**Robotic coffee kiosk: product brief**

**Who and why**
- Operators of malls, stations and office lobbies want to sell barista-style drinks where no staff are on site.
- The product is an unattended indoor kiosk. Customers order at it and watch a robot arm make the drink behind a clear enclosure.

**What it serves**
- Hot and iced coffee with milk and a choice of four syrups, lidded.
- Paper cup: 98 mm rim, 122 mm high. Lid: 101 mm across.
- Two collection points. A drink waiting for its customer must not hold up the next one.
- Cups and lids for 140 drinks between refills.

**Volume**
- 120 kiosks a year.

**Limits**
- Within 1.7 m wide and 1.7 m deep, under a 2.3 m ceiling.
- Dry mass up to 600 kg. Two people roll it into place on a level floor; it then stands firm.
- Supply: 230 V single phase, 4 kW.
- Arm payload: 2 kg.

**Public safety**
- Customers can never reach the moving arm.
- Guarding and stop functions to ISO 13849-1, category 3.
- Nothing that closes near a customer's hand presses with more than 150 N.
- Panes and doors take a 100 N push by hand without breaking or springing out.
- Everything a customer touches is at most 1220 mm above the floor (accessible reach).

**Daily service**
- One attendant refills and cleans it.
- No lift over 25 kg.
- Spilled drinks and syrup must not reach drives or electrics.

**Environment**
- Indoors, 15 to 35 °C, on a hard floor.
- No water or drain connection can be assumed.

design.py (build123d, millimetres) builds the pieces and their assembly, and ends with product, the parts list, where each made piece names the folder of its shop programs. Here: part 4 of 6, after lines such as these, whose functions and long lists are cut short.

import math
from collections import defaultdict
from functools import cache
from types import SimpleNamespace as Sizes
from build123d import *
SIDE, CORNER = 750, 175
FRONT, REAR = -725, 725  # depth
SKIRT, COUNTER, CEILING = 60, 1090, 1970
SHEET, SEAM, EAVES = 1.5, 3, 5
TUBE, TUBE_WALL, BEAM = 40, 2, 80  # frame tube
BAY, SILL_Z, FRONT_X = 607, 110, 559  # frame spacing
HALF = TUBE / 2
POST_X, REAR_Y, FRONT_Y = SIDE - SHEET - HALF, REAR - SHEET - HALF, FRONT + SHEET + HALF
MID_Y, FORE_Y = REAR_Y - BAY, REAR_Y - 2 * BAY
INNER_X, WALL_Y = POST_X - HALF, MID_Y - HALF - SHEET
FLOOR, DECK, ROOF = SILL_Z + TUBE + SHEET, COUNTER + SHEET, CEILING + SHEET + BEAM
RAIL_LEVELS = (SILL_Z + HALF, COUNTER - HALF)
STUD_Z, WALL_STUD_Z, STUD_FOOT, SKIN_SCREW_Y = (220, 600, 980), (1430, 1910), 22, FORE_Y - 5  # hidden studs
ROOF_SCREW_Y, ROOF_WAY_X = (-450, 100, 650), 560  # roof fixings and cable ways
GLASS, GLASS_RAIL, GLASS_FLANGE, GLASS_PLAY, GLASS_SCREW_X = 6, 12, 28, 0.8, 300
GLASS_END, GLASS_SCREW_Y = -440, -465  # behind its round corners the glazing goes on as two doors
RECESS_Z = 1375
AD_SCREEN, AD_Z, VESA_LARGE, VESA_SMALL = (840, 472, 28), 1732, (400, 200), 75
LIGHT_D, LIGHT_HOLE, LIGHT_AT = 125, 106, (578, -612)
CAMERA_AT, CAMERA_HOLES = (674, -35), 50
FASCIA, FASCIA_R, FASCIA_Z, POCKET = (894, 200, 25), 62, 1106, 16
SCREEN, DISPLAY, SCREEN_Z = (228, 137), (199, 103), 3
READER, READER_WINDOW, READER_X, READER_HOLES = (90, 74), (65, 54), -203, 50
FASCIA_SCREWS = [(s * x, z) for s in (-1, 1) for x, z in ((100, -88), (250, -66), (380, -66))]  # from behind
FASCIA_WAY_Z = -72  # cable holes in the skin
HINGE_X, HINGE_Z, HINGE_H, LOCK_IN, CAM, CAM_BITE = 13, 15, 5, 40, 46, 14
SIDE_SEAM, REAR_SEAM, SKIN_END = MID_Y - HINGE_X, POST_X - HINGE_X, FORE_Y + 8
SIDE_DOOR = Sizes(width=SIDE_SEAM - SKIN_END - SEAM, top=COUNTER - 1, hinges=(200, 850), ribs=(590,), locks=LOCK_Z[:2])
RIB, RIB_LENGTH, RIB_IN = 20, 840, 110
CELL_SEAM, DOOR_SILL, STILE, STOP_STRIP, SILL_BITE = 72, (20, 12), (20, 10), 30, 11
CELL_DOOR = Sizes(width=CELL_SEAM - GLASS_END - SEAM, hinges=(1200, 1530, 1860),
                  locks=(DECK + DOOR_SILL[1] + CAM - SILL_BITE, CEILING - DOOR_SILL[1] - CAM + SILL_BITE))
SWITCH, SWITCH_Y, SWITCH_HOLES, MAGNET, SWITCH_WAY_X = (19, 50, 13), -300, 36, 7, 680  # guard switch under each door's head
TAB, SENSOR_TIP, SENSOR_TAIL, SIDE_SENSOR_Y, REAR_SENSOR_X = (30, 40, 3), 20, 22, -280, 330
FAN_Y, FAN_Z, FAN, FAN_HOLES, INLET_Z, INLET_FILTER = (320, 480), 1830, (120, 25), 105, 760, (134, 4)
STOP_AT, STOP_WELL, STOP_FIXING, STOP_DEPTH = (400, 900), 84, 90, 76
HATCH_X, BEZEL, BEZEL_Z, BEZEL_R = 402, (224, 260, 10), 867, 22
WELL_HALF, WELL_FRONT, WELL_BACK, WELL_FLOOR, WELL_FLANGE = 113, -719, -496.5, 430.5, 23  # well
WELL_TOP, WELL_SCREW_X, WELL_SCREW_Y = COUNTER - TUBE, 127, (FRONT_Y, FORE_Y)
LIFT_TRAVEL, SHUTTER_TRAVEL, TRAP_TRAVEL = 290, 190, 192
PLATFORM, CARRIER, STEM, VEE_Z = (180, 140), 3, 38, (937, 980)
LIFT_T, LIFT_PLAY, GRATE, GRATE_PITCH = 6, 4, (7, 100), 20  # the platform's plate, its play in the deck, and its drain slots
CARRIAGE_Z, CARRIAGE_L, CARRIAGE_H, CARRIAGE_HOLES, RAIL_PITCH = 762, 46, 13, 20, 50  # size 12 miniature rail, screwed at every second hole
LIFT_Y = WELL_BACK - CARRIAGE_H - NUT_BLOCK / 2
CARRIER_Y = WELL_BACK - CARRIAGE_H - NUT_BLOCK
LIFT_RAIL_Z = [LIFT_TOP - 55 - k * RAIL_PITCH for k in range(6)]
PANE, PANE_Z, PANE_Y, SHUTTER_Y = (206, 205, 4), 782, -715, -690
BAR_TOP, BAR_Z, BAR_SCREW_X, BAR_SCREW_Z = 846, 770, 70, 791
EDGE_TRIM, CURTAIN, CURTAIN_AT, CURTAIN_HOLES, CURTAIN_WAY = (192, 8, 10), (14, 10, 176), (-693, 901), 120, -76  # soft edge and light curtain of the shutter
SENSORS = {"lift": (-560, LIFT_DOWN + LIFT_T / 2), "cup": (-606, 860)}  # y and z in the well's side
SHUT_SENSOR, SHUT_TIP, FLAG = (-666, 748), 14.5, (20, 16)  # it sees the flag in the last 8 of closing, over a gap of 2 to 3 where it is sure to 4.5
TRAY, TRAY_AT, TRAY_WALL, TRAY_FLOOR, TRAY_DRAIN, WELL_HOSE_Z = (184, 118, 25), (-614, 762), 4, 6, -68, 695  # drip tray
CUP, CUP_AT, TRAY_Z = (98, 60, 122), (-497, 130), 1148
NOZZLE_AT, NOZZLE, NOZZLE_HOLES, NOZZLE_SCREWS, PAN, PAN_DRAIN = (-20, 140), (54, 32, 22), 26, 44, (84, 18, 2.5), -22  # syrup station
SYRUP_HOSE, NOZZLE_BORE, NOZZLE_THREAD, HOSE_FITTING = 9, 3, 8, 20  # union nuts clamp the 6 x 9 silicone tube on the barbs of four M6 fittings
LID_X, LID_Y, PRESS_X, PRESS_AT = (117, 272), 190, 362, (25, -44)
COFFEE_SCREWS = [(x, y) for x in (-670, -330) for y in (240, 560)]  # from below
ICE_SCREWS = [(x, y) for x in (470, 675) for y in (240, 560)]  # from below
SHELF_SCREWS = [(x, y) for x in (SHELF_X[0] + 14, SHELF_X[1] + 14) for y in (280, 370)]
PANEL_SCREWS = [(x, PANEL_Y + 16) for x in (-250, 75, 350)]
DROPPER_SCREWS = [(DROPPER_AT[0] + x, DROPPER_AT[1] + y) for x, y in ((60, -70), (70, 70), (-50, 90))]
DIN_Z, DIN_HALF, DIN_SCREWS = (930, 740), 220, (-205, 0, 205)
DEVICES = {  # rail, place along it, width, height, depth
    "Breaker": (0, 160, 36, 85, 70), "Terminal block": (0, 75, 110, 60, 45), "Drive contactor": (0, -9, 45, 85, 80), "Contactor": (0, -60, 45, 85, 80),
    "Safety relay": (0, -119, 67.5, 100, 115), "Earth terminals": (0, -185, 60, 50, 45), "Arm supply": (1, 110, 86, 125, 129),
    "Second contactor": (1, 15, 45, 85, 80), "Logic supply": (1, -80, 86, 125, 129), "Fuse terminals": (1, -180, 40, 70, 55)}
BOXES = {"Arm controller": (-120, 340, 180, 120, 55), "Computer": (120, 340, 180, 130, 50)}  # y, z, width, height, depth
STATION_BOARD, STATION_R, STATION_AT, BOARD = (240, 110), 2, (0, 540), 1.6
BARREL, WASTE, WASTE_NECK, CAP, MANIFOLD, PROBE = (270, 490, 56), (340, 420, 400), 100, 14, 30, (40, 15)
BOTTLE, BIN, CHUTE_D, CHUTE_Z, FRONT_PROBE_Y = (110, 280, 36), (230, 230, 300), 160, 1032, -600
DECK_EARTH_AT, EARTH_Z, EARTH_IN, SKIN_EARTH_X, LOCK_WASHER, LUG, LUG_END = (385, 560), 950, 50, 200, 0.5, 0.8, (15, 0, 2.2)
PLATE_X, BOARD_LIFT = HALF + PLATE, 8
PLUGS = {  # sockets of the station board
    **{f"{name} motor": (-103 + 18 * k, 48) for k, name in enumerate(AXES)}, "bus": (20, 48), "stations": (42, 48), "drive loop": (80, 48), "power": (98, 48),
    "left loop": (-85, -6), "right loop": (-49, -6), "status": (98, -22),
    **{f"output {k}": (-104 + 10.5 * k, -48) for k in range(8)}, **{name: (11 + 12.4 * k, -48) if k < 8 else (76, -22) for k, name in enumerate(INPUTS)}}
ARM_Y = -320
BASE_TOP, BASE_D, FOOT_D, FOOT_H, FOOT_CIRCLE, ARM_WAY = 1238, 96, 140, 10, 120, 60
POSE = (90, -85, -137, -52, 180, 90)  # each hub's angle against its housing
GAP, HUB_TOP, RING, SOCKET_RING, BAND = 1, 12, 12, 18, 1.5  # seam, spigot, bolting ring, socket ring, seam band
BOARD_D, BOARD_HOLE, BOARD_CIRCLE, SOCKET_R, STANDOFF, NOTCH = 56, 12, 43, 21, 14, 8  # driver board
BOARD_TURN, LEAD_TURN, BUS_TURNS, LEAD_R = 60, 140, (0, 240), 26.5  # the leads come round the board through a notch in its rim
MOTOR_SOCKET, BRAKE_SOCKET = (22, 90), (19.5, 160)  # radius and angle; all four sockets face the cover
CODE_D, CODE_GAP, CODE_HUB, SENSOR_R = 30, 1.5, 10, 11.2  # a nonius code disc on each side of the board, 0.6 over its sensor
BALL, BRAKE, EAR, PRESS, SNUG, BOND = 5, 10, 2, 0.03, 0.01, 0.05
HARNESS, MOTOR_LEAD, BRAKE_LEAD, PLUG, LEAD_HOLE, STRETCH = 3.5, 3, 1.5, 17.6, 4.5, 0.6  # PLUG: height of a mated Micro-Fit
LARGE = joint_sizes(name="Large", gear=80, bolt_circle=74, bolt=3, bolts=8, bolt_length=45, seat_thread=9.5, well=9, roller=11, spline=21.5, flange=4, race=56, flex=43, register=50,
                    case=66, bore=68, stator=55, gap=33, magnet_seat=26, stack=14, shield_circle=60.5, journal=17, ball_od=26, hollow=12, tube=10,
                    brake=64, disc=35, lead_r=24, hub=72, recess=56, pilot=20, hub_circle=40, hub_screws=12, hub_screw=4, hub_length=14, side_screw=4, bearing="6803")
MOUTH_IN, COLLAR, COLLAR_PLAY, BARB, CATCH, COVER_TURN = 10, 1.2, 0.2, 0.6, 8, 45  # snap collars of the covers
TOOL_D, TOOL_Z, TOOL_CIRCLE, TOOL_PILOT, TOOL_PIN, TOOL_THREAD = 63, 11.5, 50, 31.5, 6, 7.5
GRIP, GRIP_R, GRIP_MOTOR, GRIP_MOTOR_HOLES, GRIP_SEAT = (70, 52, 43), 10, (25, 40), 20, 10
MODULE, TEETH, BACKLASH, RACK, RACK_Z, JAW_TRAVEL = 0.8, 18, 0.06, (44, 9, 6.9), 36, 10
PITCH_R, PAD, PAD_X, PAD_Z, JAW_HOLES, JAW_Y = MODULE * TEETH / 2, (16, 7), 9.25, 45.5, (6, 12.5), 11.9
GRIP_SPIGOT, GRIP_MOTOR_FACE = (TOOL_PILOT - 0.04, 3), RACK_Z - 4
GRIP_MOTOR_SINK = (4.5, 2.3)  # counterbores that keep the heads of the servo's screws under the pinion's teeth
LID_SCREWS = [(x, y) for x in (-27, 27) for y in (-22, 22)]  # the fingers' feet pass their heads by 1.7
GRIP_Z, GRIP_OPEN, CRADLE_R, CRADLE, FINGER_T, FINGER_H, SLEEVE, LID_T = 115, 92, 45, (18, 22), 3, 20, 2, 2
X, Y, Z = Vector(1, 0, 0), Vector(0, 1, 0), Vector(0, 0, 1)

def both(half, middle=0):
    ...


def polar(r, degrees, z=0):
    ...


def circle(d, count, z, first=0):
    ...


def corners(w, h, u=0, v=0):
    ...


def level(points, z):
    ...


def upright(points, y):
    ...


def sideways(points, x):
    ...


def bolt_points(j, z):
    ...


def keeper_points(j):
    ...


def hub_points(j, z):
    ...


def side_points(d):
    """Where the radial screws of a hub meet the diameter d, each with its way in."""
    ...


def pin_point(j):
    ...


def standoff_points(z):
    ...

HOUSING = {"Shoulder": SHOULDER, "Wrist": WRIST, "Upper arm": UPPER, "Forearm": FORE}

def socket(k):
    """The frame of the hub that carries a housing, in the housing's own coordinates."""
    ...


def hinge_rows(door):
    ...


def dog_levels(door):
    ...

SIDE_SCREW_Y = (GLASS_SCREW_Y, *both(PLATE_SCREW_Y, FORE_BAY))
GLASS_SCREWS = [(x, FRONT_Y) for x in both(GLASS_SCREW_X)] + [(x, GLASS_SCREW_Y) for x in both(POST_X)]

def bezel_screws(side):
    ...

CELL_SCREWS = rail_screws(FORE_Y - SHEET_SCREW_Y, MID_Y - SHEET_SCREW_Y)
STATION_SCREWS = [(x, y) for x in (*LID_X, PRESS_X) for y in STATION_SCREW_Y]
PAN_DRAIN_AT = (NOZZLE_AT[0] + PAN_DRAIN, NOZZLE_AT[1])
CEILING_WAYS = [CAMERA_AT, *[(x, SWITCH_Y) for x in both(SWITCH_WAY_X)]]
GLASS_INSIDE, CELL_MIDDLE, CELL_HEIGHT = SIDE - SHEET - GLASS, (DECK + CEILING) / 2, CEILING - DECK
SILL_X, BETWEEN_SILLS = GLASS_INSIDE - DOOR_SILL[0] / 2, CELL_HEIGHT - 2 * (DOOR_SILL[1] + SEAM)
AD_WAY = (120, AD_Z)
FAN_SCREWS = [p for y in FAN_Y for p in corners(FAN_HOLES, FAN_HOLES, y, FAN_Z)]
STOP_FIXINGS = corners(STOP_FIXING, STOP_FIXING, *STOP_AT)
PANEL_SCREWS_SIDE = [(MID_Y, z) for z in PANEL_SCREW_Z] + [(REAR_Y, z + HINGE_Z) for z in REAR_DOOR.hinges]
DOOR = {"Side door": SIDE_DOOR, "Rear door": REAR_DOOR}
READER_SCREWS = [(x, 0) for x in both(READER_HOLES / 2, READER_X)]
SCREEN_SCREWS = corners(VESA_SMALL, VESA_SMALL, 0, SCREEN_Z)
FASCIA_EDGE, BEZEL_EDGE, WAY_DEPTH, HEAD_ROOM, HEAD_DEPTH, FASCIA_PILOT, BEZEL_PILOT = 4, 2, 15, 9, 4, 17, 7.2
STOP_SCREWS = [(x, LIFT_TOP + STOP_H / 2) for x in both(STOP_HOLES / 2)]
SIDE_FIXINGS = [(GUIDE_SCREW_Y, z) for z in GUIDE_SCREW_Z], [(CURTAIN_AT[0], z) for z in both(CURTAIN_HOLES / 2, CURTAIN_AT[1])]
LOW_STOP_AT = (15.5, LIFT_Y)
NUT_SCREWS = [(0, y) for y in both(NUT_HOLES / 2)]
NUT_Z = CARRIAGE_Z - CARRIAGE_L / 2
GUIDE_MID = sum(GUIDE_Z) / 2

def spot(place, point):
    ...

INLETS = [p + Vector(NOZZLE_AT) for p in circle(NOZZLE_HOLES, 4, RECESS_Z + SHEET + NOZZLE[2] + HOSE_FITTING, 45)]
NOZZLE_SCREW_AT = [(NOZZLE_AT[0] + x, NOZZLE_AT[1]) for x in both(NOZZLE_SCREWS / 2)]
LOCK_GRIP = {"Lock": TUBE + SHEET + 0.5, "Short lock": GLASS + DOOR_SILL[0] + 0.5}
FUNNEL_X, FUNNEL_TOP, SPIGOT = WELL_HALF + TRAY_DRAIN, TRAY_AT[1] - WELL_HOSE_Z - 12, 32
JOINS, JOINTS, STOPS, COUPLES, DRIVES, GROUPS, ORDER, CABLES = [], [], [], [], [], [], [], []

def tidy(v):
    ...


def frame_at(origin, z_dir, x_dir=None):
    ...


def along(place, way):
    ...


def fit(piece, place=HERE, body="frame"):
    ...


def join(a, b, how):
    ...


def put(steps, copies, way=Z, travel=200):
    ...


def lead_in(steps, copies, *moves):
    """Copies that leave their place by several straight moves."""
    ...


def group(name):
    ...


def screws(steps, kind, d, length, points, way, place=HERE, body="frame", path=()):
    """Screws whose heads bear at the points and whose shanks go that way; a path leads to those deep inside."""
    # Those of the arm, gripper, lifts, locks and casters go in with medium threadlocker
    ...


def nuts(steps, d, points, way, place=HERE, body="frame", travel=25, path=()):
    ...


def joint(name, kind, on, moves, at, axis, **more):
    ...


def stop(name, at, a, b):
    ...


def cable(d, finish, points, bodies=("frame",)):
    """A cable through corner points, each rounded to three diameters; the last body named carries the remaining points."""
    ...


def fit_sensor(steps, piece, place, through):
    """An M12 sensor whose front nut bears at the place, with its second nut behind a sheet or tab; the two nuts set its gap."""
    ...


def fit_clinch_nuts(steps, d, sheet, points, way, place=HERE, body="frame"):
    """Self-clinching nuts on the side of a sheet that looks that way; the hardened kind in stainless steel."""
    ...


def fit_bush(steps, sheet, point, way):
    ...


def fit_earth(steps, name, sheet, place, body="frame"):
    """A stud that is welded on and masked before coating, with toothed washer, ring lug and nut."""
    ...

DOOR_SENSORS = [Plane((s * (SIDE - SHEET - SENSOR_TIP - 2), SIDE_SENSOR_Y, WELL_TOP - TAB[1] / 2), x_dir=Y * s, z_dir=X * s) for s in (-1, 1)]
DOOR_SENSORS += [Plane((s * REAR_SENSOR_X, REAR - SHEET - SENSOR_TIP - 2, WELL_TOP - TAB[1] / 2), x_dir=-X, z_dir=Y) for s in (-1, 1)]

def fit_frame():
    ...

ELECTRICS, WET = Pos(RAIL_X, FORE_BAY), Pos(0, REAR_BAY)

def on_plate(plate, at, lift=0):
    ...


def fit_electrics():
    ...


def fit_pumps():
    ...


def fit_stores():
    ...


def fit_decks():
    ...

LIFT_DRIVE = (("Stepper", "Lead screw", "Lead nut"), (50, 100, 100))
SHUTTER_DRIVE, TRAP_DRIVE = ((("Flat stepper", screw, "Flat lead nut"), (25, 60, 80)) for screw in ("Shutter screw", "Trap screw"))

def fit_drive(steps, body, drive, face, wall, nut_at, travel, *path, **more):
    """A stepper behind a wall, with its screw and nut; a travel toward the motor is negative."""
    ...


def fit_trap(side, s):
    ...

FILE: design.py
def fit_hatch(side, s):
    here, steps = Pos(s * HATCH_X, 0, 0), group(f"{side} well")
    lift, shutter = f"{side} lift", f"{side} shutter"
    well = put(steps, fit("Well", here))
    cheek = put(steps, fit("Well cheek", here), X, 50)
    floor, shelf, sill = (put(steps, fit(piece, here), -Y, 250) for piece in ("Well floor", "Tray shelf", "Well sill"))
    for a, b in ((cheek, well), *[(channel, wall) for channel in (floor, shelf, sill) for wall in (well, cheek)]):
        join(a, b, "weld")  # spot welds
    low_stop = put(steps, fit("Clinch standoff M3x20", here * Pos(*LOW_STOP_AT, WELL_FLOOR - SHEET)), -Z, 40)
    join(low_stop, floor, "press")
    for y, z in SENSORS.values():
        fit_sensor(steps, "Well sensor", here * frame_at((WELL_HALF, y, z), -X), SHEET)
    fit_sensor(steps, "Shutter sensor", here * frame_at((WELL_HALF, *SHUT_SENSOR), -X), SHEET)
    put(steps, [fit(piece, here * Pos(t * WELL_HALF, *CURTAIN_AT) * Rot(Z=90 - 90 * t)) for piece, t in (("Curtain sender", -1), ("Curtain receiver", 1))], -Y, 60)
    lead_in(steps, fit("Drain funnel", here * Pos(TRAY_DRAIN, TRAY_AT[0], WELL_HOSE_Z)), X * (SPIGOT + 5), -Y * 200)
    nuts(steps, 20, [(-WELL_HALF - SHEET, TRAY_AT[0], WELL_HOSE_Z)], -X, here, travel=40)
    fit_clinch_nuts(steps, 3, well, [(0, WELL_BACK + SHEET, z) for z in LIFT_RAIL_Z], Y, here)
    _, carriage = lead_in(steps, [fit("Lift rail", here), fit("Lift carriage", here, lift)], -Y * 20, Z * 650)
    screws(steps, "ISO4762", 3, 8, [(0, WELL_BACK - 3.5, z) for z in LIFT_RAIL_Z], Y, here)
    nut_at = {lift: here * Pos(0, LIFT_Y, NUT_Z), shutter: here * Pos(0, SHUTTER_Y, BAR_Z) * Rot(Z=90)}
    fit_drive(steps, lift, LIFT_DRIVE, here * Pos(0, LIFT_Y, WELL_FLOOR - SHEET), SHEET, nut_at[lift], -LIFT_TRAVEL, Z * 40, -Y * 300)
    nut_block = put(steps, fit("Nut block", here * Pos(0, LIFT_Y, CARRIAGE_Z), lift), Z, 400)
    screws(steps, "ISO4762", 3, 10, level(NUT_SCREWS, -3.5), Z, nut_at[lift], lift, (-Z * 30, -X * 30, -Y * 300))
    top_stop = put(steps, fit("Lift stop", here), Z, 300)
    screws(steps, "TAPPING", 2.9, 9.5, upright(STOP_SCREWS, WELL_BACK + SHEET), -Y, here)
    carrier = put(steps, fit("Lift carrier", here, lift), Z, 400)
    for z, down in zip(both(CARRIAGE_HOLES / 2, CARRIAGE_Z), (30, 50)):
        screws(steps, "ISO4762", 3, 35, [(x, CARRIER_Y - LIFT_T, z) for x in both(CARRIAGE_HOLES / 2)], Y, here, lift, (-Y * 56, -Z * down, X * 50, -Y * 250))
    join(put(steps, fit("Platform rim", here * Pos(0, CARRIER_Y, DECK), lift), Z, 20), carrier, "glue")  # food-grade adhesive sealant
    stop(lift, 0, carriage, top_stop)
    stop(lift, LIFT_TRAVEL, nut_block, low_stop)
    join(lead_in(steps, fit("Drip tray", here * Pos(0, *TRAY_AT)), Z * 3.5, Y * 8.5, Z * 65, -Y * 250), shelf, "rests")
    gate = group(f"{side} gate")
    bar = put(gate, fit("Shutter bar", here, shutter))
    fit_clinch_nuts(gate, 4, bar, [(x, PANE_Y + PANE[2] + CARRIER, BAR_SCREW_Z) for x in both(BAR_SCREW_X)], Y, here, shutter)
    pane = put(gate, fit("Shutter", here, shutter), -Y, 30)
    screws(gate, "ISO7380", 4, 10, [(x, PANE_Y, BAR_SCREW_Z) for x in both(BAR_SCREW_X)], Y, here, shutter)
    join(put(gate, fit("Edge trim", here, shutter), Z, 20), pane, "glue")
    for t in (-1, 1):
        guide = put(gate, fit("Shutter guide", here * Pos(t * WELL_HALF, 0, GUIDE_MID) * Rot(Y=90 - 90 * t)), X * t, 30)
    put(steps, f"@{side} gate", -Y, 100)
    fit_drive(steps, shutter, SHUTTER_DRIVE, here * Pos(0, SHUTTER_Y, WELL_FLOOR - SHEET), SHEET, nut_at[shutter], -SHUTTER_TRAVEL, Z * 40, -Y * 300)
    screws(steps, "ISO4762", 3, 8, level(NUT_SCREWS, -3.5), Z, nut_at[shutter], shutter)
    for t in (-1, 1):
        for points, (kind, d, length) in zip(SIDE_FIXINGS, (("TAPPING", 2.9, 9.5), ("ISO7380", 3, 8))):
            screws(steps, kind, d, length, sideways(points, t * (WELL_HALF + SHEET)), -X * t, here)
    stop(shutter, 0, pane, guide)
    stop(shutter, SHUTTER_TRAVEL, pane, guide)
    lead_in(ORDER, f"@{side} well", -Z * 60, -X * s * 20, -Y * 300)
    screws(ORDER, "FLANGED", 4, 12, [(x, y, WELL_TOP - SHEET) for x in both(WELL_SCREW_X) for y in WELL_SCREW_Y], Z, here)
    join(lead_in(ORDER, fit("Leak probe", Pos(s * HATCH_X, FRONT_PROBE_Y, FLOOR)), Z * 10, -Y * 300), "Nose plate-1", "rests")


# ---------------------------------------------------------------- arm
LINKS = ["frame", "shoulder", "upper arm", "forearm", "wrist 1", "wrist 2", "hand"]
CHAIN = [("Base", None), ("Shoulder", "Shoulder cap"), ("Upper arm", "Upper arm cover"), ("Forearm", "Forearm cover"), ("Wrist", "Wrist cap"), ("Wrist", "Wrist cap")]
# The arm's own ranges; in the cell the controller's limits keep it off the deck, the glazing and itself, and the cup's centre within 750 of the base axis
RANGES = [(-360, 360), (-180 - (180 + POSE[1]), 180 - (180 + POSE[1])), (-155 - (180 + POSE[2]), 155 - (180 + POSE[2])), (-360, 360), (-360, 360), (-360, 360)]
# Rated: 100:1 at 75% from 0.64 N m, under the long-cup reducer's mean limit of 51; peak: its repeated peak. J2 holds 46 with 2 kg and has 24 left to speed up
RATINGS = [(48, 70, 135), (48, 70, 135), (35, 70, 135), (8.9, 11, 180), (8.9, 11, 180), (8.9, 11, 180)]  # N m rated and peak, degrees a second
SEATS = [Pos(0, ARM_Y, BASE_TOP)]
for turn, (piece, _) in zip(POSE, CHAIN[1:]):
    SEATS.append(SEATS[-1] * Rot(Z=turn) * socket(HOUSING[piece]).location.inverse())
HUBS = [seat * Rot(Z=turn) for seat, turn in zip(SEATS, POSE)]
TOOL = HUBS[-1] * Pos(Z=TOOL_Z)

def fit_joint(n):
    """Builds the cartridge of axis n + 1 and mounts it in its housing, with hub, encoder and driver board."""
    piece, axis = CHAIN[n][0], f"J{n + 1}"
    j = HOUSING[piece].joint if n else LARGE
    seat, hub_at, fixed, moving, rotor = SEATS[n], HUBS[n], LINKS[n], LINKS[n + 1], f"{axis} rotor"
    out, named = along(seat, Z), lambda what: f"{j.name} {what}"

    steps = group(f"{axis} rotor")
    shaft = put(steps, fit(named("rotor shaft"), seat, rotor))
    magnets = put(steps, fit(named("magnet ring"), seat, rotor), -out, 70)
    join(magnets, shaft, "glue")
    join(put(steps, fit(named("tube bush"), seat * Pos(Z=j.board_z + CODE_GAP), rotor), -out, 20), shaft, "press")  # centres the cable tube's free end

    steps = group(f"{axis} cartridge")
    case = put(steps, fit(named("motor case"), seat, fixed))
    rings = [[fit(named("bearing inner ring"), seat * Pos(Z=z), rotor), fit(named("bearing outer ring"), seat * Pos(Z=z), fixed)] for z in (j.front_z - BALL, j.rear_z)]
    put(steps, rings[0], -out, 50)
    stator = put(steps, fit(named("stator"), seat, fixed), -out, 50)
    put(steps, f"@{axis} rotor", -out, 70)
    put(steps, rings[1], -out, 40)
    put(steps, fit(named("wave washer"), seat * Pos(Z=j.rear_z), fixed), -out, 40)  # preloads both bearings
    shield = put(steps, fit(named("end shield"), seat, fixed), -out, 40)
    join(put(steps, fit("Lead grommet", seat * Pos(polar(j.lead_r, LEAD_TURN, j.shield_z)), fixed), -out, 20), shield, "press")
    screws(steps, "ISO4762", 2, 12, circle(j.shield_circle, 3, j.shield_z), Z, seat, fixed)
    _, brake_disc = put(steps, [fit(named("brake"), seat, fixed), fit(named("brake disc"), seat, rotor)], -out, 40)
    put(steps, [fit("Board standoff", seat * frame_at(p, -Z, X), fixed) for p in standoff_points(j.shield_z - EAR)], -out, 30)
    code_ring = put(steps, fit(named("motor encoder ring"), seat, rotor), -out, 30)
    if j is LARGE:  # in a small joint the wave washer bears the wave generator's thrust
        put(steps, fit("Bearing spacer", seat, rotor), out, 30)
    gear = put(steps, [fit(named("output bearing outer ring"), seat, fixed), fit(named("circular spline"), seat, fixed), fit(named("output bearing inner ring"), hub_at, moving),
                       fit(named("flexspline"), hub_at, moving), fit(named("wave generator"), seat, rotor)], out, 50)
    screws(steps, "ISO10642", 2, 8, keeper_points(j), Z, seat, fixed)
    for a, b, how in ((stator, case, "glue"), (rings[0][1], case, "glue"), (rings[0][0], shaft, "press"), (rings[1][0], shaft, "press"),
                      (brake_disc, shaft, "press"), (gear[4], shaft, "press"), (code_ring, shaft, "glue")):
        join(a, b, how)

    steps = group(f"{axis} hub")
    hub = put(steps, fit("Tool flange" if n == 5 else named("hub"), hub_at, moving))
    tube = put(steps, fit(named("cable tube"), hub_at, moving), -out, 30)
    join(tube, hub, "glue")
    pin = fit("Dowel 6x12", hub_at * Pos(TOOL_CIRCLE / 2, 0, TOOL_Z - 6), moving) if n == 5 else fit("Dowel 3x8", hub_at * Pos(pin_point(j) - Z * 4), moving)
    join(put(steps, pin, out, 20), hub, "press")

    steps = group(f"{axis} link")
    housing = put(steps, fit(piece, seat, fixed))
    put(steps, f"@{axis} cartridge", out, 120)
    screws(steps, "ISO4762", j.bolt, j.bolt_length, bolt_points(j, j.bearing_z), -Z, seat, fixed)
    join(put(steps, fit(named("lip seal"), seat, fixed), out, 20), housing, "press")
    put(steps, f"@{axis} hub", out, 120)
    screws(steps, "ISO4762", j.hub_screw, j.hub_length, hub_points(j, j.floor_z), -Z, hub_at, moving)
    put(steps, fit("Driver board", seat * Pos(Z=j.board_z - BOARD), fixed), -out, 70)
    screws(steps, "ISO4762", 2.5, 6, standoff_points(j.board_z - BOARD), Z, seat, fixed)
    join(put(steps, [fit(named(what), hub_at, moving) for what in ("output encoder ring", "collet nut")], -out, 70)[0], tube, "clamp")

    joint(axis, "hinge", fixed, moving, seat.position, out, range=list(RANGES[n]))
    joint(rotor, "hinge", fixed, rotor, seat.position, out)
    COUPLES.append({"follows": rotor, "drive": axis, "ratio": -100, "between": [gear[4], gear[3]], "unit": True})
    DRIVES.append({"joint": axis, "by": [stator, magnets], **dict(zip(("rated", "peak", "speed"), RATINGS[n])), "brake": True})

    # Each lead loops over into its plug, which goes in through the open mouth once the board is screwed down
    face, local = j.board_z - BOARD, lambda points: [spot(seat, p) for p in points]
    loop, motor_loop, brake_loop = face - PLUG - 3 * HARNESS, face - PLUG - 3 * MOTOR_LEAD, face - PLUG
    cable(MOTOR_LEAD, "black rubber", local([polar(j.lead_r, LEAD_TURN, j.stack_z - j.stack - 3), polar(j.lead_r, LEAD_TURN, j.shield_z - 4.5), polar(LEAD_R, LEAD_TURN, j.board_z + 3),
                                             polar(LEAD_R, LEAD_TURN, motor_loop), polar(*MOTOR_SOCKET, motor_loop), polar(*MOTOR_SOCKET, face)]), [fixed])
    beside = LEAD_TURN + 5.5
    cable(BRAKE_LEAD, "red rubber", local([polar(j.lead_r + 4, LEAD_TURN, j.shield_z - 5) + polar(7, LEAD_TURN + 90), polar(LEAD_R, beside, j.board_z + 3), polar(LEAD_R, beside, brake_loop),
                                           polar(*BRAKE_SOCKET, brake_loop), polar(*BRAKE_SOCKET, face)]), [fixed])
    bus = local([polar(SOCKET_R, BUS_TURNS[1], face), polar(SOCKET_R, BUS_TURNS[1], loop), Z * loop])
    if n == 5:
        bus.append(spot(TOOL, Z * (GRIP_MOTOR_FACE - GRIP_MOTOR[1])))
    else:
        k = HOUSING[CHAIN[n + 1][0]]
        top = k.joint.board_z - BOARD
        turn = top - PLUG - 3 * HARNESS
        way = [(k.length, 0, turn)] if hasattr(k, "length") else [(2 * SOCKET_R, 0, -k.drop), (2 * SOCKET_R, 0, turn)]
        bus += [spot(SEATS[n + 1], p) for p in (*way, (SOCKET_R, 0, way[-1][2]), (SOCKET_R, 0, top))]
    # PTFE cores, threaded through the tube before their contacts go into the plug; the plugs are left off
    cable(HARNESS, "grey rubber", bus, [fixed, fixed, fixed, moving])
    return housing


def fit_gripper():
    steps, out = group("gripper drive"), along(TOOL, Z)
    put(steps, fit("Gripper body", TOOL, "hand"))
    motor, shaft = put(steps, [fit("Gripper motor", TOOL, "hand"), fit("Gripper motor shaft", TOOL * Rot(Z=90), "pinion")], -out, 60)
    screws(steps, "ISO4762", 2, 6, circle(GRIP_MOTOR_HOLES, 2, RACK_Z - GRIP_MOTOR_SINK[1]), -Z, TOOL, "hand")
    pinion = put(steps, fit("Pinion", TOOL * Rot(Z=90), "pinion"), out, 20)
    join(pinion, shaft, "glue")  # the flat drives it, retaining compound keeps it on
    steps = group("arm")
    put(steps, "@gripper drive", out, 30)
    screws(steps, "ISO4762", 6, 16, circle(TOOL_CIRCLE, 4, GRIP_SEAT, 45), -Z, TOOL, "hand")
    jaws = {"jaw 1": TOOL, "jaw 2": TOOL * Rot(Z=180)}
    racks = put(steps, [fit("Rack", at, jaw) for jaw, at in jaws.items()], out, 20)
    lid = put(steps, fit("Gripper lid", TOOL, "hand"), out, 20)
    screws(steps, "ISO7380", 3, 8, level(LID_SCREWS, GRIP[2] + LID_T), -Z, TOOL, "hand")
    swing = round(math.degrees(JAW_TRAVEL / PITCH_R), 1)
    joint("grip", "hinge", "hand", "pinion", TOOL.position, -out, range=[-swing, swing])
    # The racks run greased and lose some 40% by cocking: a full cup is held with 12 N a jaw at 0.3 N m, and the rating gives 15 to 22 N
    # The servo's brake closes without power, so that a stop lets no cup fall
    DRIVES.append({"joint": "grip", "by": [motor, shaft], "rated": 0.45, "peak": 0.9, "speed": 200, "brake": True})
    for (jaw, at), rack in zip(jaws.items(), racks):
        made = group(f"{jaw} finger")
        finger = put(made, fit("Finger", at, jaw))
        join(put(made, fit("Finger pad", at, jaw), along(at, -X), 20), finger, "glue")
        put(steps, f"@{jaw} finger", out, 110)
        screws(steps, "ISO7380", 3, 8, [(x, JAW_Y, PAD_Z + FINGER_T) for x in JAW_HOLES], -Z, at, jaw)
        joint(jaw, "slide", "hand", jaw, spot(at, (0, JAW_Y, RACK_Z)), along(at, X), range=list(both(JAW_TRAVEL)))
        COUPLES.append({"follows": jaw, "drive": "grip", "ratio": round(math.radians(PITCH_R), 5), "between": [rack, pinion]})
        for end in both(JAW_TRAVEL):
            stop(jaw, end, rack, lid)


def fit_arm(plate):
    steps = group("arm")
    for n, (piece, cover) in enumerate(CHAIN):
        housing = fit_joint(n)
        if not n:
            put(steps, "@J1 link")
            continue
        k, hub = HOUSING[piece], HUBS[n - 1]
        put(steps, f"@J{n + 1} link", along(hub, Z), 40)
        for point, way in side_points(k.neck - 2 * BAND):
            screws(steps, "ISO10642", k.on.side_screw, k.side_length, [point], way, hub, LINKS[n])
        band = fit(f"Seam band {k.neck}", hub, LINKS[n])
        steps.append({"put": [band], "in_place": "wound"})  # a closed ring that is stretched over the link and rolled into its rebate
        join(band, housing, "press")  # held by its own stretch, so that it rolls back off the screws
        join(put(steps, fit(cover, SEATS[n] * Rot(Z=-COVER_TURN * hasattr(k, "length")), LINKS[n]), along(SEATS[n], -Z), 30), housing, "snap")
    fit_gripper()
    foot = Pos(0, ARM_Y)
    for name in put(ORDER, [fit("Dowel 6x20", foot * Pos(p)) for p in circle(FOOT_CIRCLE, 2, COUNTER - 10)], Z, 30):
        join(name, plate, "press")
    lead_in(ORDER, "@arm", Z * 20, -Y * 850)
    for s in (-1, 1):
        screws(ORDER, "ISO4762", 6, 20, [p for p in circle(FOOT_CIRCLE, 4, DECK + FOOT_H, 45) if p.X * s > 0], -Z, foot)


# ---------------------------------------------------------------- cell, skins and doors
def weld_studs(steps, sheet, points):
    for name in put(steps, [fit("Weld stud", frame_at(p, Y)) for p in points], Y, 20):
        join(name, sheet, "weld")  # projection weld
    put(steps, [fit("Spacer sleeve", frame_at(Vector(p) + Y * TUBE_WALL, Y)) for p in points], Y, 60)  # keeps the nut from crushing the tube


def fit_cell():
    steps = group("ceiling")
    ceiling = put(steps, fit("Ceiling", Pos(Z=CEILING)))
    fit_clinch_nuts(steps, 4, ceiling, level(GLASS_SCREWS[:2], CEILING + SHEET), Z)
    for at in level(CEILING_WAYS, CEILING + SHEET):
        fit_bush(steps, ceiling, at, Z)
    put(steps, fit("Camera", Pos(*CAMERA_AT, CEILING)), -Z, 20)
    screws(steps, "ISO7380", 4, 8, [(CAMERA_AT[0], y, CEILING + SHEET) for y in both(CAMERA_HOLES / 2, CAMERA_AT[1])], -Z)
    lead_in(ORDER, "@ceiling", -Z * 10, -Y * 900)
    screws(ORDER, "FLANGED", 4, 12, level(CELL_SCREWS, CEILING), Z)
    for name in put(ORDER, [fit("Downlight", Pos(x, LIGHT_AT[1], CEILING)) for x in both(LIGHT_AT[0])], -Z, 60):
        join(name, ceiling, "snap")

    steps = group("back wall")
    studs = [(x, WALL_Y + SHEET, z) for x in both(POST_X) for z in WALL_STUD_Z]
    wall = put(steps, fit("Back wall"))
    weld_studs(steps, wall, studs)
    fit_bush(steps, wall, (AD_WAY[0], WALL_Y + SHEET, AD_WAY[1]), Y)
    put(steps, fit("Advertising screen", frame_at((0, WALL_Y, AD_Z), -Y, X)), -Y, 40)
    screws(steps, "ISO7380", 6, 10, upright(corners(*VESA_LARGE, 0, AD_Z), WALL_Y + SHEET), -Y)
    return studs


def fit_glazing():
    steps = group("glazing")
    glass = put(steps, fit("Glazing", Pos(Z=DECK + SHEET)))
    for place, way in ((Pos(Z=DECK), -Z), (Pos(Z=CEILING) * Rot(Y=180), Z)):
        join(put(steps, fit("Glazing rail", place), way, 20), glass, "glue")  # a soft silicone bead, which in the upper rail is run only after it is screwed up
    for s in (-1, 1):
        join(put(steps, fit("Stop strip", Pos(s * (GLASS_INSIDE - GLASS / 2), GLASS_END, CELL_MIDDLE)), -X * s, 40), glass, "glue")  # solvent cement
    put(ORDER, "@glazing", -Y, 900)
    for s in (-1, 1):  # reached through the doorways
        for z, way in ((DECK + SHEET, -Z), (CEILING - SHEET, Z)):
            screws(ORDER, "FLANGED", 4, 12, level([p for p in GLASS_SCREWS if p[0] * s > 0], z), way, path=(way * -30, -X * s * 40, Y * 330, X * s * 600))


def fit_lock(steps, body, lock, keyhole, wall, across, kind="Lock"):
    """A lock without its cam, which points along the keyhole's x and opens toward the hinges."""
    barrel, plug = put(steps, [fit(f"{kind} body", keyhole, body), fit(f"{kind} plug", keyhole, lock)], along(keyhole, Z), 60)
    nuts(steps, 20, [-Z * wall], -Z, keyhole, body, 60)
    joint(lock, "hinge", body, lock, keyhole.position, across.cross(along(keyhole, X)), range=[0, 90], holds_by=[barrel, plug])
    return keyhole * Pos(Z=-LOCK_GRIP[kind])


def fit_cam(steps, lock, seat, *path, room=40):
    lead_in(steps, fit("Lock cam", seat, lock), along(seat, -Z * room), *path)
    screws(steps, "ISO7380", 4, 8, [-Z * 3], Z, seat, lock, (along(seat, -Z * 40), *path))


def door_joint(body, door, axis_at, across, inward):
    """Gives the names of the door's locks, which all open before it does."""
    locks = [f"{body} lock {k}" for k in range(1, len(door.locks) + 1)]
    joint(body, "hinge", "frame", body, axis_at, inward.cross(across), range=[0, 180], after=dict.fromkeys(locks, 90), holds_by="hand")
    return locks


def fit_hinges(steps, body, door, at, across, inward, length):
    for z in door.hinges:
        place = frame_at(at(0, 0, z), across.cross(inward), across)
        leaves = put(steps, [fit("Fixed hinge leaf", place), fit("Door hinge leaf", place, body)], -inward, 20)
    screws(steps, "SECURE", 5, length, [at(HINGE_X, -HINGE_H, z) for z in hinge_rows(door)], inward, body=body)
    stop(body, 180, *leaves)


def fit_cell_door(side, s):
    body, door, across, inward = f"{side} cell door", CELL_DOOR, -Y, -X * s
    at = lambda x, depth, z: Vector(s * (SIDE - SHEET), CELL_SEAM, z) + across * x + inward * depth
    for piece, face, way in (("Door sill", DECK, Z), ("Door head", CEILING, -Z)):
        lead_in(ORDER, fit(piece, Pos(s * SILL_X, 0, face + way.Z * DOOR_SILL[1] / 2) * Rot(Y=90 - 90 * s)), -inward * 100)
        screws(ORDER, "FLANGED", 4, 25, [(s * POST_X, y, face + way.Z * DOOR_SILL[1]) for y in SIDE_SCREW_Y[1:]], -way)
    switch = Pos(s * POST_X, SWITCH_Y, CEILING - DOOR_SILL[1]) * Rot(Z=90 - 90 * s)
    put(ORDER, fit("Guard switch", switch), -inward, 100)
    screws(ORDER, "ISO7380", 4, 20, [(0, y, -SWITCH[2]) for y in both(SWITCH_HOLES / 2)], Z, switch)
    steps, locks = group(body), door_joint(body, door, at(0, -HINGE_H, door.hinges[0]), across, inward)
    pane = put(steps, fit("Cell door", frame_at(at(0, GLASS / 2, 0), Z, across), body))
    put(steps, fit("Door stile", frame_at(at(HINGE_X, GLASS + STILE[1] / 2, 0), Z, across), body), inward, 30)
    fit_hinges(steps, body, door, at, across, inward, 20)
    join(put(steps, fit("Guard magnet", frame_at(at(CELL_SEAM - SWITCH_Y, GLASS, switch.position.Z - SWITCH[2] / 2), inward, across), body), inward, 20), pane, "glue")
    seats = [fit_lock(steps, body, lock, frame_at(at(door.width - LOCK_IN, 0, z), -inward, cam), GLASS, across, "Short lock") for lock, z, cam in zip(locks, door.locks, (-Z, Z))]
    put(ORDER, f"@{body}", -inward, 100)
    screws(ORDER, "SECURE", 5, 16, [at(-HINGE_X, -HINGE_H, z) for z in hinge_rows(door)], inward)
    for lock, seat in zip(locks, seats):
        fit_cam(ORDER, lock, seat, Z * (RECESS_Z - 100 - seat.position.Z), Y * 1300)


def fit_stations():
    from_below = (-Z * 55, Y * 700)
    hoppers, tray = [fit("Hopper", Pos(x, 440, DECK + 520)) for x in both(95, CUP_AT[0])], fit("Coffee tray")
    lead_in(ORDER, [fit("Coffee machine"), fit("Coffee niche"), fit("Coffee spout"), tray, *hoppers, fit("Ice maker")], Z * 5, Y * 750)
    screws(ORDER, "ISO7380", 6, 10, level(COFFEE_SCREWS + ICE_SCREWS, COUNTER), Z, path=(-Z * 110, Y * 700))
    join(lead_in(ORDER, fit("Cup", Pos(*CUP_AT, TRAY_Z)), Z * 15, X * 300, Y * 700), tray, "rests")
    lead_in(ORDER, fit("Drain pan", Pos(*PAN_DRAIN_AT, DECK)), Z * 8, Y * 700)
    put(ORDER, fit("Drain fitting", Pos(*PAN_DRAIN_AT, DECK + PAN[2])), Z, 40)
    nuts(ORDER, 12, [(*PAN_DRAIN_AT, COUNTER)], -Z, path=from_below)
    steps = group("station shelf")
    shelf = put(steps, fit("Station shelf"))
    join(put(steps, fit("Cup catcher"), -Y, 250), shelf, "weld")  # spot welds
    put(steps, fit("Cup dropper"), Z, 50)
    screws(steps, "ISO7380", 4, 10, level(DROPPER_SCREWS, RECESS_Z), Z)
    put(steps, fit("Nozzle head", Pos(*NOZZLE_AT, RECESS_Z + SHEET)), Z, 20)
    screws(steps, "ISO7380", 4, 8, level(NOZZLE_SCREW_AT, RECESS_Z), Z)
    put(steps, [fit("Hose fitting", Pos(at - Z * HOSE_FITTING)) for at in INLETS], Z, 20)
    lead_in(ORDER, "@station shelf", Z * 8, Y * 700)
    screws(ORDER, "TAPPING", 4.2, 9.5, level(SHELF_SCREWS, COUNTER), Z, path=from_below)
    lead_in(ORDER, [*[fit("Lid dispenser", Pos(x, LID_Y, DECK)) for x in LID_X], fit("Lid press", Pos(PRESS_X, LID_Y, DECK))], Z * 15, Y * 700)
    screws(ORDER, "ISO7380", 4, 8, level(STATION_SCREWS, COUNTER), Z, path=from_below)
    lead_in(ORDER, fit("Recess panel"), Z * 15, Y * 400)
    screws(ORDER, "TAPPING", 4.2, 9.5, level(PANEL_SCREWS, COUNTER), Z, path=from_below)


FACE = frame_at((0, FRONT, FASCIA_Z), -Y, X)


def fit_front():
    steps, floor = group("fascia"), FASCIA[2] - POCKET
    put(steps, fit("Fascia", FACE))
    for case, window, at in (("Order screen", "Order display", (0, SCREEN_Z)), ("Card reader", "Reader window", (READER_X, 0))):
        put(steps, [fit(case, FACE * Pos(*at, floor)), fit(window, FACE * Pos(*at, floor))], -Y, 30)
    screws(steps, "ISO7380", 4, 10, level(SCREEN_SCREWS + READER_SCREWS, HEAD_DEPTH), Z, FACE)
    steps, inside = group("front skin"), FRONT + SHEET
    studs = upright([(x, z) for x in both(FRONT_X) for z in STUD_Z] + [(0, z) for z in RAIL_LEVELS], inside)
    skin = put(steps, fit("Front skin"))
    weld_studs(steps, skin, studs)
    fit_earth(steps, "front skin", skin, frame_at((SKIN_EARTH_X, inside, EARTH_Z), Y, Z))
    for x in (0, READER_X):
        fit_bush(steps, skin, (x, inside, FASCIA_Z + FASCIA_WAY_Z), Y)
    put(steps, [fit("Hatch bezel", frame_at((x, FRONT, BEZEL_Z), -Y, X)) for x in both(HATCH_X)], -Y, 20)
    screws(steps, "TAPPING", 2.9, 8, upright(bezel_screws(-1) + bezel_screws(1), inside), -Y)
    put(steps, "@fascia", -Y, 30)
    screws(steps, "TAPPING", 4.2, 16, [(x, inside, FASCIA_Z + z) for x, z in FASCIA_SCREWS], -Y)
    put(ORDER, "@front skin", -Y, 300)
    for p in studs:
        aside = X * math.copysign(1, p[0])
        nuts(ORDER, 6, [Vector(p) + Y * TUBE], Y, path=(Y * 25, aside * 60, Y * 255, aside * 400) if p[0] else (Y * 11, -Z * 200) if p[2] < FLOOR else (Y * 11, Z * (200 - p[2]), Y * 250, -X * 800))
    for s in (-1, 1):
        screws(ORDER, "FLANGED", 5, 12, [(s * SIDE, SKIN_SCREW_Y, z) for z in STUD_Z], -X * s)


def fit_roof():
    steps = group("roof")
    top = put(steps, fit("Roof top", Pos(Z=ROOF)))
    bands = [put(steps, fit("Front band", Pos(Z=CEILING)), -Y, 900), put(steps, fit("Rear band", Pos(Z=CEILING)), Y, 700)]
    for band in bands:
        join(band, top, "weld")  # TIG, ground flush
    join(*bands, "weld")
    put(ORDER, "@roof", Z, 100)
    screws(ORDER, "FLANGED", 4, 12, [(x, y, ROOF + SHEET) for x in both(POST_X) for y in ROOF_SCREW_Y], -Z)


def fit_side(side, s):
    steps = group(f"{side} panel")
    panel, inside = put(steps, fit(f"{side.capitalize()} side panel")), s * (SIDE - SHEET)
    fit_earth(steps, f"{side} panel", panel, frame_at((inside, MID_Y + HALF + EARTH_IN, EARTH_Z), -X * s, Z))
    put(steps, [fit("Fan", frame_at((inside, y, FAN_Z), -X * s, Y)) for y in FAN_Y], -X * s, 40)
    screws(steps, "FLANGED", 4, 35, sideways(FAN_SCREWS, s * SIDE), -X * s)
    nuts(steps, 4, sideways(FAN_SCREWS, inside - s * FAN[1]), -X * s)
    for name in put(steps, [fit("Inlet filter", frame_at((inside, y, INLET_Z), -X * s, Y)) for y in FAN_Y], -X * s, 40):
        join(name, panel, "magnet")
    if s > 0:
        put(steps, [fit(piece, frame_at((inside, *STOP_AT), -X, Y)) for piece in ("Stop housing", "Stop button")], -X, 50)
        screws(steps, "FLANGED", 4, 12, sideways(STOP_FIXINGS, SIDE), -X)
    put(ORDER, f"@{side} panel", X * s, 100)
    screws(ORDER, "FLANGED", 5, 12, sideways(PANEL_SCREWS_SIDE, s * SIDE), -X * s)


def fit_door(body, piece, seam, across, inward, hinged):
    """Swings a door in, whose hinges stand on the seam; it reaches across from there, and its inner face looks inward. Its hinges' steps go to hinged."""
    door, steps = DOOR[piece], group(body)
    at = lambda x, depth, z: Vector(seam) + across * x + inward * depth + Z * z
    locks = door_joint(body, door, at(0, -HINGE_H, door.hinges[0]), across, inward)
    sheet = put(steps, fit(piece, frame_at(at(0, SHEET / 2, 0), Z, across), body))
    for z in door.ribs:
        ribs = put(steps, [fit("Door rib", Pos(at(x, SHEET + RIB / 2, z)), body) for x in (RIB_IN, door.width - RIB_IN)], inward, 30)
        ties = put(steps, [fit(piece.replace("door", "cross rib"), frame_at(at(door.width / 2, SHEET + RIB / 2, end), across, Z), body) for end in both((RIB_LENGTH - RIB) / 2, z)], inward, 30)
        for a, b in [(rib, sheet) for rib in ribs + ties] + [(tie, rib) for tie in ties for rib in ribs]:
            join(a, b, "weld")  # stitch welds
    fit_clinch_nuts(steps, 5, sheet, [at(HINGE_X, SHEET, z) for z in hinge_rows(door)], inward, body=body)
    fit_earth(steps, body, sheet, frame_at(at(EARTH_IN, SHEET, EARTH_Z), inward, Z), body)
    for name in put(steps, [fit("Door dog", frame_at(at(0, 0, z), across.cross(inward), across), body) for z in dog_levels(door)], inward, 40):
        join(name, sheet, "weld")
    seats = [fit_lock(steps, body, lock, frame_at(at(door.width - LOCK_IN, 0, z), -inward, Z), SHEET, across) for lock, z in zip(locks, door.locks)]
    put(ORDER, f"@{body}", -inward, 100)
    ORDER[-1]["turn"] = {"at": tidy(at(0, -HINGE_H, 0)), "axis": tidy(inward.cross(across)), "angle": 60}
    for lock, seat in zip(locks, seats):  # the cams go on from inside, through the openings that are left
        here = seat.position
        under_rail = (-Z * 40, Y * (WELL_BACK + 14 - here.Y), X * (-100 - here.X), Y * 1300) if door is SIDE_DOOR else (-Z * 20, -across * 800)
        fit_cam(ORDER, lock, seat, *((-Z * 200,) if here.Z < FLOOR else under_rail if here.Z < DECK else (Z * 200,)), room=4 if door is SIDE_DOOR else 40)
    fit_hinges(hinged, body, door, at, across, inward, 12)
    screws(hinged, "SECURE", 5, 16, [at(-HINGE_X, -HINGE_H, z) for z in hinge_rows(door)], inward)


def fit_kiosk():
    plate = fit_frame()
    fit_electrics()
    fit_pumps()
    for plane in DOOR_SENSORS:
        fit_sensor(ORDER, "Door sensor", plane.location, TAB[2])
    fit_decks()
    for side, s in SIDES:
        fit_trap(side, s)
        fit_hatch(side, s)
    studs = fit_cell()
    lead_in(ORDER, "@back wall", -Y * 54, -Z * 140, -Y * 850)
    nuts(ORDER, 6, [Vector(p) + Y * TUBE for p in studs], Y)
    fit_arm(plate)
    fit_glazing()
    for side, s in SIDES:
        fit_cell_door(side, s)
    fit_stations()
    fit_front()
    fit_stores()
    hinged = []
    for side, s in SIDES:
        fit_door(f"{side} door", "Side door", (s * SIDE, SIDE_SEAM, 0), -Y, -X * s, hinged)
    for side, s in SIDES:
        fit_door(f"rear {side} door", "Rear door", (s * REAR_SEAM, REAR, 0), -X * s, -Y, hinged)
    for side, s in SIDES:
        fit_side(side, s)
    ORDER.extend(hinged)
    fit_roof()


SIDES = (("left", -1), ("right", 1))


# ---------------------------------------------------------------- wiring and hoses
# Each run is drawn free and square; in the kiosk the runs are tied into looms on the frame's rails
def terminal(device, end, offset=0):
    """A screw terminal on top of (end 1) or under (end -1) a device on the rails."""
    row, y, _, height, _ = DEVICES[device]
    return spot(on_plate(ELECTRICS, (y, DIN_Z[row])), (offset, end * height / 2, 24))


def port(box, y, z):
    return spot(on_plate(ELECTRICS, BOXES[box][:2]), (y, z, BOXES[box][4]))


def plug(name):
    return spot(on_plate(ELECTRICS, STATION_AT, BOARD_LIFT), (*PLUGS[name], BOARD))


def slots(centre, *rings):
    """Places in a grommet, from rings given as (radius, count)."""
    return iter([Vector(centre) + p for r, count in rings for p in circle(2 * r, count, 0)])


BEHIND_HOOD, BARREL_TOP, WASTE_TOP = MID_Y + 10, FLOOR + BARREL[1] + CAP, FLOOR + WASTE[2] + CAP
